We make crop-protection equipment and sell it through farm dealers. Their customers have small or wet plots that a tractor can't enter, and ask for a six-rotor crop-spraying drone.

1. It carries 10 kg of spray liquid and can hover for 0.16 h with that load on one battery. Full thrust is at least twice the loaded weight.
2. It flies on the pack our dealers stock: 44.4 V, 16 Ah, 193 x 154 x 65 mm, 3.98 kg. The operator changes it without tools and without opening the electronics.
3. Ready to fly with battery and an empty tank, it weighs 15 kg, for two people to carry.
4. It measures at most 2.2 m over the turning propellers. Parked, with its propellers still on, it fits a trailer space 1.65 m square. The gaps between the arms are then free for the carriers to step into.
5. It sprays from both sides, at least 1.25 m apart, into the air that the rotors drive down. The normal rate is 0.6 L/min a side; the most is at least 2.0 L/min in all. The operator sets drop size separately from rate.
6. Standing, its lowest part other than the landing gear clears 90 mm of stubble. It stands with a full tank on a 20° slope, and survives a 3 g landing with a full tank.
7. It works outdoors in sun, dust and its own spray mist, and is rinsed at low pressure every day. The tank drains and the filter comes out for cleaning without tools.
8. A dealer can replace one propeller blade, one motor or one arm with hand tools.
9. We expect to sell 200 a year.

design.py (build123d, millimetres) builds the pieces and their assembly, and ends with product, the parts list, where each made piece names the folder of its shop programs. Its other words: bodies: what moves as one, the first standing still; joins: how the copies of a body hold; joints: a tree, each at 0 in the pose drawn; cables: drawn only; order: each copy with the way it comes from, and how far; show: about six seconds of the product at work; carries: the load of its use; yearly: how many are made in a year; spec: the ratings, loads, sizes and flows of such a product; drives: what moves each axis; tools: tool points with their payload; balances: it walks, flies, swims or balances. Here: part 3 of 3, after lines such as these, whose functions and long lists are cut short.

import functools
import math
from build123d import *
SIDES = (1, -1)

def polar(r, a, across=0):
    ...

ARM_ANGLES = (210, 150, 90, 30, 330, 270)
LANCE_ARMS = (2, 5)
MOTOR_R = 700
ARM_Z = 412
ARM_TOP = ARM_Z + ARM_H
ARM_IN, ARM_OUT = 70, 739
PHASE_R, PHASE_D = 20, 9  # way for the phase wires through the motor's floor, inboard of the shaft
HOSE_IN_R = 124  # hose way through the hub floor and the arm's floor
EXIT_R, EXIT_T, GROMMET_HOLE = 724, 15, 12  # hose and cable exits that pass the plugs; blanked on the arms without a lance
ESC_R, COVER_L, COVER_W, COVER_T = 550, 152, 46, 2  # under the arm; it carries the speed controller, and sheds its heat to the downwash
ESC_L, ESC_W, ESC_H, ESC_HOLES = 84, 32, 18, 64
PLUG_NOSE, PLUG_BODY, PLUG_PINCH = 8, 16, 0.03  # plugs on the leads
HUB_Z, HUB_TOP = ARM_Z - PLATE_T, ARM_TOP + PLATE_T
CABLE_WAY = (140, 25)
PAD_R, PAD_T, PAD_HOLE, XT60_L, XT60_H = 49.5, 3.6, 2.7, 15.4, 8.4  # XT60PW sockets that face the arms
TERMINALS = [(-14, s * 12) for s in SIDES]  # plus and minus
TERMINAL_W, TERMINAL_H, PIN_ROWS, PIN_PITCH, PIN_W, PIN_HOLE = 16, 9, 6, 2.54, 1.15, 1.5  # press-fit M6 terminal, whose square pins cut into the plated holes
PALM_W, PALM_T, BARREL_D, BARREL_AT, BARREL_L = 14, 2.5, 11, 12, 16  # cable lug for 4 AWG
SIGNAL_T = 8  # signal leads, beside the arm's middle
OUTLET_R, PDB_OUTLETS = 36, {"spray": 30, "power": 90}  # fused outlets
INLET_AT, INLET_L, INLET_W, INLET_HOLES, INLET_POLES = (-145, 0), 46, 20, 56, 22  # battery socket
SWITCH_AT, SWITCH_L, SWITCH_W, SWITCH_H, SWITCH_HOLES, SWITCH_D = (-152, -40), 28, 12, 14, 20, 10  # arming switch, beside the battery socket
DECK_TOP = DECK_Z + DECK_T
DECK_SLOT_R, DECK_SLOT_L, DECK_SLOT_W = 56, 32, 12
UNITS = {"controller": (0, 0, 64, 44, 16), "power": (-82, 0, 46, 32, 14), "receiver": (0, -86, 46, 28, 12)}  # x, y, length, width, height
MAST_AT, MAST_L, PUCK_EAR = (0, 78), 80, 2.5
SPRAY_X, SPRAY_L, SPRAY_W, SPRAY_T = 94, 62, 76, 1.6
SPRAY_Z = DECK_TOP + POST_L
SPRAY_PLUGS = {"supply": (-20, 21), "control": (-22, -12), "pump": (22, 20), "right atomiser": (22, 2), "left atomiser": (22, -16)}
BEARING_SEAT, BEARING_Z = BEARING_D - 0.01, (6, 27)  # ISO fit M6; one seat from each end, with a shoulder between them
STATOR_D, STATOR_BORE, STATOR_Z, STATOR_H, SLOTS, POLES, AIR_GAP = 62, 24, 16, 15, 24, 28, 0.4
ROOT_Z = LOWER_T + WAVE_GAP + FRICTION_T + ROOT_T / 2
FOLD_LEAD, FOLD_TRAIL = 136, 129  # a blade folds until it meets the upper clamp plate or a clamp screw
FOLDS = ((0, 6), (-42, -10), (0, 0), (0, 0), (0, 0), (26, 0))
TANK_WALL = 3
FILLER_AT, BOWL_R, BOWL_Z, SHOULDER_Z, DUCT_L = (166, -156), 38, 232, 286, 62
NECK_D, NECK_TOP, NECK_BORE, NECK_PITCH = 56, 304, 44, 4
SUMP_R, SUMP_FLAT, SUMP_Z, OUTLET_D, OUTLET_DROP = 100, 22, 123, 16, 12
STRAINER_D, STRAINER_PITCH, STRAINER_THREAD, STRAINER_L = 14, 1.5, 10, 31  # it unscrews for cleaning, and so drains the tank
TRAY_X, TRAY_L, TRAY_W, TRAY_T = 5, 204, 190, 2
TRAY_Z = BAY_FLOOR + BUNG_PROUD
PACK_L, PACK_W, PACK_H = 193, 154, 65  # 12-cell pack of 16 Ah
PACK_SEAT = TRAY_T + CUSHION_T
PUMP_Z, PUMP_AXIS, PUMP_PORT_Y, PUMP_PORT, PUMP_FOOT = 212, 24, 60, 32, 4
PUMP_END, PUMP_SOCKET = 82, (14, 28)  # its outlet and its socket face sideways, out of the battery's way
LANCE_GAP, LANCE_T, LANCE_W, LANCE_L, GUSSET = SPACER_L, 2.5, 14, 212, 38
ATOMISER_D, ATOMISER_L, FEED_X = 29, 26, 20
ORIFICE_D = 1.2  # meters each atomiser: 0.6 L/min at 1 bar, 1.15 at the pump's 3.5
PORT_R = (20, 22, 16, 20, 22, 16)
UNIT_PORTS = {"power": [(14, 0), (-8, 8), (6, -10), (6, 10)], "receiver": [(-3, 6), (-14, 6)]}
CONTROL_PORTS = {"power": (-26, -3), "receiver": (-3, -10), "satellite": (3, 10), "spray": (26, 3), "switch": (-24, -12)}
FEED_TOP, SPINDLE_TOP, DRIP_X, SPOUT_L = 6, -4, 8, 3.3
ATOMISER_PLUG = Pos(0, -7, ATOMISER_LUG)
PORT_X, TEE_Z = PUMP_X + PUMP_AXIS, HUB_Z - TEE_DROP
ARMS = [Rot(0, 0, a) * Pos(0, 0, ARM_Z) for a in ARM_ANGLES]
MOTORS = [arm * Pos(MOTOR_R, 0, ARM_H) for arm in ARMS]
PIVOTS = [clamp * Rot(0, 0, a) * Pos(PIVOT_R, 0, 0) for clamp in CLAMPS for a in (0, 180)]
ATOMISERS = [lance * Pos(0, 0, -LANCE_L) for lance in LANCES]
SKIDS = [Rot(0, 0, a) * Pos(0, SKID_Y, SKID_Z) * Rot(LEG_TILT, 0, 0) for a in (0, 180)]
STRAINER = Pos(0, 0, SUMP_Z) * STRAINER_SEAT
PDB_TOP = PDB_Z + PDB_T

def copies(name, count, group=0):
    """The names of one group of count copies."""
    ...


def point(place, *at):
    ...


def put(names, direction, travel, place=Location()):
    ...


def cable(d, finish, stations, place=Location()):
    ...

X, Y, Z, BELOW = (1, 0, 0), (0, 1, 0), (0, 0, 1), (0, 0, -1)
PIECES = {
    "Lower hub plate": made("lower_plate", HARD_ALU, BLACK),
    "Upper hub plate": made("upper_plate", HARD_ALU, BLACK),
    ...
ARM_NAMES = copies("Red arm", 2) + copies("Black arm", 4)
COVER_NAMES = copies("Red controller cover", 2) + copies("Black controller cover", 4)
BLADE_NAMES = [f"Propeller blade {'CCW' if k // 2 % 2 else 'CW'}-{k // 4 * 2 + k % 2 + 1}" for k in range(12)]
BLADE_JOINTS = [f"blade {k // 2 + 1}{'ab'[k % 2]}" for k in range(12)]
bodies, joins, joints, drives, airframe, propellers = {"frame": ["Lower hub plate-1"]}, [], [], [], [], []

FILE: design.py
for k in range(6):
    n, rotor, place = k + 1, f"rotor {k + 1}", ARMS[k]
    outer, inner, sleeves = copies("Bearing outer ring, sealed both sides", 2, k), copies("Bearing inner ring, sealed both sides", 2, k), copies("Sleeve", 8, k)
    bushes, washers, pivot_screws = copies("Pivot bush", 2, k), copies("Friction washer", 4, k), copies("Pivot screw, thread lock", 2, k)
    clamp_screws, waves, rivet_nuts, plugs = copies("Clamp screw, thread lock", 4, k), copies("Pivot wave washer", 2, k), copies("Rivet nut", 4, k), [f"Controller plug-{n}", f"Phase plug-{n}"]
    bodies[rotor] = inner + bushes + waves + washers + pivot_screws + clamp_screws + [f"{name}-{n}" for name in (
        "Motor bell", "Motor magnet ring", "Motor shaft", "Rotor shim", "Bearing wave washer", "Shaft washer", "Shaft screw, thread lock", "Lower clamp plate", "Upper clamp plate")]
    joints.append({"name": rotor, "type": "hinge", "on": "frame", "moves": rotor, "at": point(MOTORS[k], 0, 0, BEARING_Z[1]), "axis": [0, 0, 1 if k % 2 else -1]})
    drives.append({"joint": rotor, "by": [f"Motor stator-{n}", f"Motor magnet ring-{n}"], "rated": 1.6, "peak": 3.5, "speed": 5700 * 6})
    for j in (2 * k, 2 * k + 1):
        fold = FOLDS[k][j % 2]
        bodies[BLADE_JOINTS[j]] = [BLADE_NAMES[j]]
        joints.append({"name": BLADE_JOINTS[j], "type": "hinge", "on": rotor, "moves": BLADE_JOINTS[j], "at": point(PIVOTS[j], 0, 0, ROOT_Z), "axis": [0, 0, 1],
                       "range": [-(FOLD_TRAIL if k % 2 else FOLD_LEAD) - fold, (FOLD_LEAD if k % 2 else FOLD_TRAIL) - fold], "holds_by": [f"Friction washer-{2 * j + 2}", BLADE_NAMES[j]]})
    joins += [[f"Motor stator-{n}", f"Motor base-{n}", "glue"], [f"Motor magnet ring-{n}", f"Motor bell-{n}", "glue"], [f"Motor shaft-{n}", f"Motor bell-{n}", "press"], [f"Arm plug-{n}", ARM_NAMES[k], "press"],
              [f"Wire bush-{n}", f"Motor base-{n}", "press"]]
    joins += [[name, f"Motor base-{n}", "press"] for name in outer]  # against the shoulder, with retaining compound against creep when hot
    joins += [[name, f"Motor shaft-{n}", "press"] for name in inner]  # a light push fit, which lets the wave washer preload the pair
    joins += [[name, ARM_NAMES[k], "glue"] for name in sleeves] + [[name, ARM_NAMES[k], "crimp"] for name in rivet_nuts]
    joins += [[name, f"Speed controller-{n}", "press"] for name in plugs]  # held by their sprung contacts

    # Each bell is balanced with its magnets and shaft to G6.3, by balancing putty inside its skirt
    bell_steps = [{"put": [f"Motor bell-{n}"]}, put(f"Motor magnet ring-{n}", BELOW, 25), put(f"Motor shaft-{n}", Z, 45), put(f"Rotor shim-{n}", BELOW, 35), put(f"Bearing wave washer-{n}", BELOW, 35)]
    # The shaft enters the upper bearing while the tower is open below, so that a tube anvil backs that inner ring;
    # the lower bearing follows, pushed on both rings by a flat mandrel, with the base and the shaft's head each backed by the nest
    motor_steps = [{"put": [f"Motor base-{n}"]}, put([outer[1], inner[1]], Z, 15), put(f"Wire bush-{n}", Z, 40),
                   put([f"Motor stator-{n}", f"Motor winding-{n}"], Z, 30), {"group": f"bell {n}", "steps": bell_steps}, put(f"@bell {n}", Z, 40),
                   put([outer[0], inner[0]], BELOW, 20), put(f"Shaft washer-{n}", BELOW, 15), put(f"Shaft screw, thread lock-{n}", BELOW, 20)]
    # The leads hang out of the opening, and are plugged in before the cover goes up
    controller_steps = [{"put": [COVER_NAMES[k]]}, put(f"Speed controller-{n}", Z, 10), put(copies("Controller screw, thread lock", 2, k), BELOW, 12),
                        put(plugs[0], (-1, 0, 0), 15, place), put(plugs[1], X, 15, place)]
    arm_steps = [{"put": [ARM_NAMES[k]]}, put(sleeves + rivet_nuts, BELOW, 35), {"group": f"motor {n}", "steps": motor_steps}, put(f"@motor {n}", Z, 20)]
    if k in LANCE_ARMS:
        m = LANCE_ARMS.index(k)
        plates, screws, atomiser_name = copies("Lance plate", 2, m), copies("Lance screw, thread lock", 12, m), f"atomiser {m + 1}"
        grommets = [f"{name} grommet-{m + 1}" for name in ("Arm", "Cable", "Hose")]
        arm_steps += [put(grommets[:2], BELOW, 10), put(f"Lance block-{m + 1}", BELOW, 15), put(copies("Long motor screw, thread lock", 4, m), BELOW, 55),
                      put(plates[0], Y, 10, place), put(screws[:2], Y, 12, place), put(copies("Lance spacer", 2, m), (0, -1, 0), 10, place), put(screws[2:4], Y, 12, place),
                      put([f"Atomiser motor-{m + 1}", f"Atomiser spindle-{m + 1}"], (0, -1, 0), 10, place), put(screws[4:6], Y, 12, place),
                      put(plates[1], (0, -1, 0), 10, place), put(screws[6:], (0, -1, 0), 12, place), put(f"Atomiser disc-{m + 1}", BELOW, 25), put(f"Disc washer-{m + 1}", BELOW, 12),
                      put(f"Disc nut-{m + 1}", BELOW, 12), put(f"Set screw, nylon patch-{m + 1}", X, 12, place), put(f"Sealed plug-{m + 1}", Z, 15)]
        bodies[atomiser_name] = [f"{name}-{m + 1}" for name in ("Atomiser spindle", "Atomiser disc", "Disc washer", "Disc nut", "Set screw, nylon patch")]
        joints.append({"name": atomiser_name, "type": "hinge", "on": "frame", "moves": atomiser_name, "at": point(ATOMISERS[m], 0, 0, -ATOMISER_L / 2), "axis": [0, 0, 1]})
        drives.append({"joint": atomiser_name, "by": [f"Atomiser motor-{m + 1}", f"Atomiser spindle-{m + 1}"], "rated": 0.025, "peak": 0.05, "speed": 10000 * 6})  # 1.15 L/min at 8,000 rpm asks 0.023
        joins += [[f"Lance hose-{m + 1}", "Hose tee-1", "press"], [f"Lance hose-{m + 1}", f"Atomiser motor-{m + 1}", "press"]]  # push-in collets
        joins.append([f"Sealed plug-{m + 1}", f"Atomiser motor-{m + 1}", "press"])  # on its seal
    else:
        grommets = copies("Blanking grommet", 2, k - k // 3)
        arm_steps += [put(grommets, BELOW, 10), put(copies("Motor screw, thread lock", 4, k - k // 3), BELOW, 45)]
    joins += [[name, ARM_NAMES[k], "snap"] for name in grommets]
    arm_steps += [{"group": f"controller {n}", "steps": controller_steps}, put(f"@controller {n}", BELOW, 30), put(copies("Cover screw, nylon patch", 4, k), BELOW, 12)]
    # Each arm slides into the closed hub, and is bolted before the next
    airframe += [{"group": f"arm {n}", "steps": arm_steps}, put(f"@arm {n}", X, 135, place), put(copies("Root bolt", 4, k), Z, 50), put(copies("Root nut", 4, k), BELOW, 15)]

    # Blades are paired to 5 g mm of moment, and each propeller is balanced on a mandrel in its pilot bore
    propeller_steps = [{"put": [f"Lower clamp plate-{n}"]}, put(bushes, Z, 20), put(waves, Z, 20), put(washers[::2], Z, 20), put(BLADE_NAMES[2 * k:2 * k + 2], Z, 20), put(washers[1::2], Z, 10),
                       put(f"Upper clamp plate-{n}", Z, 10), put(pivot_screws, BELOW, 20)]
    propellers += [{"group": f"propeller {n}", "steps": propeller_steps}, put(f"@propeller {n}", Z, 15), put(clamp_screws, Z, 25)]

bodies["pump"], bodies["filler cap"], bodies["strainer"] = ["Pump rotor-1"], ["Filler cap-1", "Cap gasket-1"], ["Strainer-1", "Strainer gasket-1"]
joints += [{"name": "pump", "type": "hinge", "on": "frame", "moves": "pump", "at": [PORT_X, 0, PUMP_Z], "axis": [0, 1, 0]},
           {"name": "filler cap", "type": "screw", "on": "frame", "moves": "filler cap", "at": [*FILLER_AT, NECK_TOP], "axis": [0, 0, 1], "pitch": NECK_PITCH, "range": [0, 1620], "comes_out": True},
           {"name": "strainer", "type": "screw", "on": "frame", "moves": "strainer", "at": point(STRAINER, 0, 0, 0), "axis": [-1, 0, 0], "pitch": STRAINER_PITCH, "range": [0, 2520], "comes_out": True}]
drives.append({"joint": "pump", "by": ["Pump-1", "Pump rotor-1"], "rated": 0.15, "peak": 0.3, "speed": 3000 * 6})
joins += [["Tank outlet-1", "Tank-1", "weld"], ["Filler neck-1", "Tank-1", "weld"],  # spin-welded
          ["Battery pad-1", "Battery tray-1", "glue"], ["Dome seal-1", "Upper hub plate-1", "glue"],
          ["Cap gasket-1", "Filler cap-1", "press"], ["Strainer gasket-1", "Strainer-1", "press"],  # they lie behind the threads
          ["Battery plug-1", "Battery socket-1", "press"], ["Sealed plug-3", "Pump-1", "press"],  # held by sprung contacts and by its seal
          ["Suction hose-1", "Tank outlet-1", "press"], ["Suction hose-1", "Pump-1", "press"], ["Pressure hose-1", "Pump-1", "press"], ["Pressure hose-1", "Hose tee-1", "press"],  # push-in collets
          ["Hub grommet-1", "Lower hub plate-1", "snap"]]
joins += [[name, "Tank-1", "weld"] for name in copies("Tank boss", 8) + copies("Pump foot", 4)]
joins += [[name, "Power distribution board-1", "press"] for name in copies("Power terminal", 2)] + [[f"Pillar pin-{n + 1}", f"Leg pillar-{n // 2 + 1}", "press"] for n in range(8)]
joins += [[name, "Battery-1", "tie"] for name in copies("Battery strap", 2)]  # closed by hook and loop
joins += [[f"Leg-{n}", f"Leg socket-{n}", "glue"] for n in range(1, 5)] + [[name, "Lower hub plate-1", "glue"] for name in copies("Hub wall", 6)]  # the walls are bedded in sealant all round
joins += [[f"Skid cap-{n + 1}", f"Skid-{n // 2 + 1}", "press"] for n in range(4)] + [[f"Tank clamp-{n + 1}", f"Leg-{n + 1}", "clamp"] for n in range(4)]

hub_screws, posts, post_screws, deck_screws = copies("Hub screw, thread lock", 16), copies("Post", 14), copies("Post screw, nylon patch", 14), copies("Deck screw, nylon patch", 17)
tank_screws = copies("Tank screw, thread lock", 12)
roof_steps = [{"put": ["Upper hub plate-1"]}, put(posts[:6] + copies("Damper", 4), Z, 10), put(post_screws[:6] + deck_screws[:4], BELOW, 10)]
deck_steps = [{"put": ["Deck-1"]}, put(["Flight controller-1", "Power module-1", "Radio receiver-1"] + copies("Mast", 3) + posts[10:], Z, 10), put(deck_screws[8:] + post_screws[10:], BELOW, 10),
              put("Spray board-1", Z, 10), put(copies("Board screw, nylon patch", 4, 1), Z, 10), put("Satellite unit-1", Z, 10), put(copies("Compass screw, nylon patch", 3), Z, 12)]
board_steps = [{"put": ["Power distribution board-1"]}, put(copies("Power terminal", 2), Z, 10)]
pillar_steps = [step for n in range(4) for step in ({"group": f"pillar {n + 1}", "steps": [{"put": [f"Leg pillar-{n + 1}"]}, put(copies("Pillar pin", 2, n), BELOW, 10)]}, put(f"@pillar {n + 1}", Z, 10))]
gear_steps = [{"put": ["Tank-1"]}, put(copies("Tank boss", 8), Z, 20), put(copies("Pump foot", 4), X, 20), put("Tank outlet-1", BELOW, 20), put("Filler neck-1", Z, 25), put(["Pump-1", "Pump rotor-1"], X, 20), put(tank_screws[8:], X, 40),
              {"put": ["Suction hose-1"], "in_place": "threaded"}, put("Battery tray-1", Z, 60), put(tank_screws[4:8], Z, 20), put("Battery pad-1", Z, 60), put(copies("Tank clamp", 4), Z, 20), put(tank_screws[:4], Z, 35)]
for side, place in enumerate(SKIDS):
    bolts, nuts, halves = copies("Cross bolt", 6, side), copies("Cross nut", 6, side), copies("Tee half", 4, side)
    gear_steps += [put(copies("Leg", 2, side), BELOW, 110, place), put(copies("Leg socket", 2, side), Z, 40, place), put(bolts[2::3], Y, 40, place), put(nuts[2::3], (0, -1, 0), 15, place),
                   put(halves[::2], Y, 20, place), put(f"Skid-{side + 1}", (0, -1, 0), 20, place), put(halves[1::2], (0, -1, 0), 20, place),
                   put(bolts[0::3] + bolts[1::3], Y, 40, place), put(nuts[0::3] + nuts[1::3], (0, -1, 0), 15, place),
                   put(copies("Pinch screw", 4, side), (-1, 0, 0), 20, place), put(copies("Pinch nut", 4, side), X, 10, place),
                   put(f"Skid cap-{2 * side + 1}", X, 35, place), put(f"Skid cap-{2 * side + 2}", (-1, 0, 0), 35, place)]
order = [{"put": ["Lower hub plate-1"]}, put("Hub grommet-1", Z, 10), put(copies("Hub spacer", 6) + posts[6:10] + ["Battery socket-1", "Arming switch-1"], Z, 15), put(hub_screws[:6] + hub_screws[12:] + post_screws[6:10], BELOW, 12),
         put("Hose tee-1", BELOW, 10), put(copies("Tee screw", 2), Z, 20), put(copies("Tee nut", 2), BELOW, 15), {"group": "board", "steps": board_steps}, put("@board", Z, 30), put(copies("Board screw, nylon patch", 4), Z, 10),
         put(copies("Cable lug", 2), Z, 10), put(copies("Terminal screw, nylon patch", 2), Z, 15), *pillar_steps, put(copies("Hub wall", 6), Z, 10),
         {"group": "hub roof", "steps": roof_steps}, put("@hub roof", Z, 20), put(hub_screws[6:12], Z, 12),  # these stay a turn slack until the arms are in
         *airframe, put(copies("Hose grommet", 2), BELOW, 10),
         {"group": "undercarriage", "steps": gear_steps}, put("@undercarriage", BELOW, 30), put(copies("Socket screw, thread lock", 8), Z, 50), put("Sealed plug-3", Y, 30),
         {"put": ["Pressure hose-1"] + copies("Lance hose", 2), "in_place": "threaded"},  # the lance hoses and all leads are drawn through each arm before it slides in
         *[put(f"Arm plug-{k + 1}", X, 15, ARMS[k]) for k in range(6)],
         {"group": "avionics", "steps": deck_steps}, put("@avionics", Z, 20), put(deck_screws[4:8], Z, 10), put("Dome seal-1", Z, 130), put("Dome-1", Z, 130), put(copies("Dome screw, nylon patch", 6), Z, 10), *propellers,
         {"put": ["Battery-1"], "path": [[0, 0, 12], [270, 0, 0]]},
         {"put": copies("Battery strap", 2), "in_place": "threaded"},  # they lie open in the tray's slots before the tray is screwed down
         put("Battery plug-1", BELOW, 20),
         {"group": "lid", "steps": [{"put": ["Filler cap-1"]}, put("Cap gasket-1", BELOW, 25)]}, put("@lid", Z, 25),
         {"group": "screen", "steps": [{"put": ["Strainer-1"]}, put("Strainer gasket-1", X, 40)]}, put("@screen", (-1, 0, 0), 40)]

# Rails: 44.4 V from the battery, 80 A in loaded hover and 360 A for seconds, through the anti-spark plug (the isolator), 4 AWG leads and M6 terminals to the distribution board;
#   44.4 V, 13 A each (60 A peak), from that board by XT60 plugs and 12 AWG pairs to six 80 A speed controllers, and by a plug and three 14 AWG phases to each motor;
#   44.4 V, fused 1 A, to the power module, which measures it and gives 5 V, 3 A by a pair each to flight controller, receiver and satellite unit;
#   44.4 V, fused 5 A, to the spray board (pin 1 is plus at both ends), whose three like outlets, each fused, give 1.4 A to the pump's own driver and 0.9 A to each atomiser's.
# Signals: a twisted lead from the flight controller to each speed controller, one each from receiver, satellite unit and arming switch,
#   and one to the spray board for the speeds of pump and atomisers.
# The plugs on the leads to both boards are left undrawn
# The rotors have no brakes or encoders; the transmitter disarms them through the receiver, and the arming switch holds them off.
UNIT_TOP = {name: DECK_TOP + size[4] for name, size in UNITS.items()}
PORT_TOP, HEADER_H, BACK = UNIT_TOP["controller"] - 3, 7, (-1, 0, 0)
SPRAY_TOP, LEAD_Z = SPRAY_Z + SPRAY_T + HEADER_H, ARM_Z + ESC_H / 2
cables = []
for k, angle in enumerate(ARM_ANGLES):
    # The bows on both sides of the controller are the slack that lets its cover come down
    turn, esc_in, esc_out = Rot(0, 0, angle), ESC_R - ESC_L / 2 - PLUG_BODY, ESC_R + ESC_L / 2 + PLUG_BODY
    for s, colour in zip(SIDES, ("red plastic", "black plastic")):
        cables.append(cable(4.2, colour, [((PAD_R + XT60_L, s * PAD_T, PDB_TOP + XT60_H / 2), X), ((ARM_IN + 15, s * PAD_T, PDB_TOP + XT60_H / 2), X), ((HOSE_IN_R - 8, s * 8, LEAD_Z), X),
                                          ((200, s * 8, LEAD_Z), X), *[((esc_in - 50 * j, s * 3 + (-1) ** j * 14, ARM_Z + 6), X) for j in (4, 3, 2, 1)], ((esc_in, s * 6, LEAD_Z), X)], turn))
    cables.append(cable(2, "white plastic", [((PORT_R[k], SIGNAL_T, PORT_TOP), Z), ((38, SIGNAL_T, PORT_TOP + 20), X), ((DECK_SLOT_R, SIGNAL_T, PORT_TOP), BELOW), ((DECK_SLOT_R, SIGNAL_T, ARM_TOP + 4), BELOW),
                                             ((DECK_SLOT_R + 11, SIGNAL_T, ARM_TOP - 6), X), ((140, SIGNAL_T, ARM_TOP - 6), X),
                                             *[((esc_in - 50 * j, (-1) ** j * 14, ARM_Z + 13), X) for j in (4, 3, 2, 1)], ((esc_in, 0, LEAD_Z + 2), X)], turn))
    for colour, r, t in (("red plastic", -1, 1.8), ("yellow plastic", 2, 0), ("blue plastic", -1, -1.8)):
        r += MOTOR_R - PHASE_R
        cables.append(cable(3.2, colour, [((esc_out, 2 * t, LEAD_Z), X), ((esc_out + 28, 2 * t + 11, LEAD_Z), X), ((r - 14, 2 * t, LEAD_Z + 2), X), ((r, t, ARM_Z + 26), Z), ((r, t, ARM_TOP + STATOR_Z - 4), Z)], turn))

for s, colour, (x, y) in zip(SIDES, ("red plastic", "black plastic"), TERMINALS):
    pole, z = INLET_AT[1] + s * INLET_POLES / 2, ARM_Z + 18
    cables.append(cable(10, colour, [((INLET_AT[0] + INLET_W / 2, pole, z), X), ((-80, s * 6, z), X), ((x - BARREL_AT - BARREL_L, y, PDB_TOP + TERMINAL_H + BARREL_D / 2), X)]))
    cables.append(cable(10, colour, [((INLET_AT[0] - INLET_W / 2, pole, HUB_Z - 11), BACK), ((-196, 36 + s * 6, 360), (0, 0.3, -1)), ((-152, 42 + s * 6, 320), (1, -0.1, 0)),
                                     ((TRAY_X - PACK_L / 2 + 1, 28 + s * 6, TRAY_Z + PACK_SEAT + PACK_H - 9), X)]))


def spray_plug(name):
    x, y = SPRAY_PLUGS[name]
    return (SPRAY_X + x, y, SPRAY_TOP)


def arch(start, end, rise):
    """A lead that leaves one socket upward and comes down into another."""
    middle = ((start[0] + end[0]) / 2, (start[1] + end[1]) / 2, max(start[2], end[2]) + rise)
    return [(start, Z), (middle, (end[0] - start[0], end[1] - start[1], 0)), (end, BELOW)]


def ribbon(colours, d, pitch, angle, stations):
    """Cores side by side along one way."""
    return [cable(d, f"{colour} plastic", stations, Pos(*polar((n - (len(colours) - 1) / 2) * pitch, angle))) for n, colour in enumerate(colours)]


def unit_port(name, k):
    return (UNITS[name][0] + UNIT_PORTS[name][k][0], UNITS[name][1] + UNIT_PORTS[name][k][1], UNIT_TOP[name] - 3)


for name, end, pitch, end_angle in (("spray", spray_plug("supply"), 3.96, 90), ("power", unit_port("power", 1), 2.5, 180)):
    angle = PDB_OUTLETS[name]
    for s, colour in zip((-1, 1), ("red plastic", "black plastic")):  # red joins pin 1 to pin 1
        slot, pin = (*polar(DECK_SLOT_R - 3, angle, 1 + s * 1.2), DECK_TOP), tuple(Vector(end) + Vector(*polar(s * pitch / 2, end_angle)))
        cables.append(cable(1.8, colour, [((*polar(OUTLET_R, angle, s * pitch / 2), PDB_TOP + HEADER_H), Z), (slot, Z), *arch((*slot[:2], end[2]), pin, 16)]))
cables += [*ribbon(("red", "black"), 1.6, 2, 90, arch(unit_port("power", 0), (*CONTROL_PORTS["power"], PORT_TOP), 21)),
           *ribbon(("red", "black"), 1.3, 2, 45, arch(unit_port("power", 2), unit_port("receiver", 1), 26)),
           *ribbon(("red", "black"), 1.3, 2, 135, [(unit_port("power", 3), Z), ((MAST_AT[0] - 40, MAST_AT[1] - 38, DECK_TOP + MAST_L - 35), (1, 1, 0.4)), ((MAST_AT[0] - 10, MAST_AT[1] - 10, DECK_TOP + MAST_L), Z)]),
           cable(2.5, "white plastic", arch(unit_port("receiver", 0), (*CONTROL_PORTS["receiver"], PORT_TOP), 32)),
           cable(3, "black plastic", [((MAST_AT[0] + 3, MAST_AT[1] - 14, DECK_TOP + MAST_L), BELOW), ((*CONTROL_PORTS["satellite"], PORT_TOP), BELOW)]),
           cable(3, "grey plastic", arch(spray_plug("control"), (*CONTROL_PORTS["spray"], PORT_TOP), 22)),
           # Up through the upper plate's window at the nose, and over the other leads
           cable(2, "black plastic", arch((*SWITCH_AT, ARM_Z + SWITCH_H), (*CONTROL_PORTS["switch"], PORT_TOP), 45)),
           # Beside the pressure hose, out of the battery's way
           cable(4, "black plastic", [*arch(spray_plug("pump"), (*CABLE_WAY, SPRAY_TOP), 16), ((*CABLE_WAY, HUB_Z - 6), BELOW), ((PORT_X - 14, 60, 384), (0.35, 1, 0)), ((PORT_X + 8, 122, 345), BELOW),
                                      ((PORT_X + 8, 122, 275), BELOW), ((PORT_X, 88, PUMP_Z + PUMP_SOCKET[1]), (0, -1, 0)), ((PORT_X, PUMP_SOCKET[0] + PLUG_BODY, PUMP_Z + PUMP_SOCKET[1]), (0, -1, 0))])]
for k, name in zip(LANCE_ARMS, ("right atomiser", "left atomiser")):
    turn, slot = Rot(0, 0, ARM_ANGLES[k]), (*polar(DECK_SLOT_R - 2, ARM_ANGLES[k], -7), SPRAY_TOP)
    lead = cable(4, "black plastic", [((DECK_SLOT_R - 2, -7, ARM_TOP + 8), BELOW), ((DECK_SLOT_R + 12, -7, ARM_TOP - 6), X), ((200, -7, ARM_TOP - 6), X), ((480, -19, ARM_TOP - 7), X),
                                      ((EXIT_R - 18, -19, ARM_TOP - 8), X), ((EXIT_R, -EXIT_T, ARM_Z + 6), BELOW), ((EXIT_R, -EXIT_T, ARM_Z - 10), BELOW), ((MOTOR_R + 14, -7, 300), BELOW),
                                      (point(ATOMISER_PLUG, MOTOR_R, 0, ARM_Z - LANCE_L + PLUG_BODY), BELOW)], turn)
    lead["through"] = cable(4, "", arch(spray_plug(name), slot, 34))["through"] + lead["through"]
    cables.append(lead)

product = {
    "name": "Six-rotor crop-spraying drone, 10 kg payload",
    "yearly": 200,
    "pieces": PIECES,
    "bodies": bodies,
    "joins": joins,
    "joints": joints,
    "drives": drives,
    "tools": [{"on": "Tank-1", "at": [0, 0, SUMP_Z + TANK_WALL], "payload_kg": 10}],
    "balances": True,
    "carries": [{"on": ["Tank-1"], "newtons": 98}],
    "cables": cables,
    "order": order,
    "show": [{"move": {name: -fold for name, fold in zip(BLADE_JOINTS, sum(FOLDS, ())) if fold} | {"blade 1a": -80, "blade 1b": 80}, "seconds": 1},
             {"move": {"blade 1a": 0, "blade 1b": -FOLDS[0][1]}, "seconds": 0.8},
             {"move": {f"rotor {n}": 720 for n in range(1, 7)}, "seconds": 1.4, "steady": True},
             {"move": {f"rotor {n}": 3600 for n in range(1, 7)} | {"pump": 2160, "atomiser 1": 3600, "atomiser 2": 3600}, "seconds": 3, "steady": True}],
    # Four fifths of the pack's 710 Wh hold a loaded hover for 9.7 minutes; the tank empties in 8.5.
    "spec": {"grams": 15000, "volts": 44.4, "watts": 3500, "run_hours": 0.16, "use": "outdoor", "rpm": 3500,
             "loads": [{"on": "Motor base-1", "newtons": 117, "way": [0, 0, 1]},  # full thrust of one rotor
                       {"on": "Tank-1", "newtons": 460, "way": [0, 0, -1]}],  # full tank, pump and battery in a landing of 3 g
             # The tank is vented; past the pump the orifices hold the lines at 1 bar for 0.6 L/min a side, and at 3.5 for the most
             "flows": [{"of": "water", "bar": 1, "in": [0, 0, SUMP_Z - 4], "out": point(place, DRIP_X, 0, 3 - ATOMISER_L), "bore": ORIFICE_D} for place in ATOMISERS]},
}
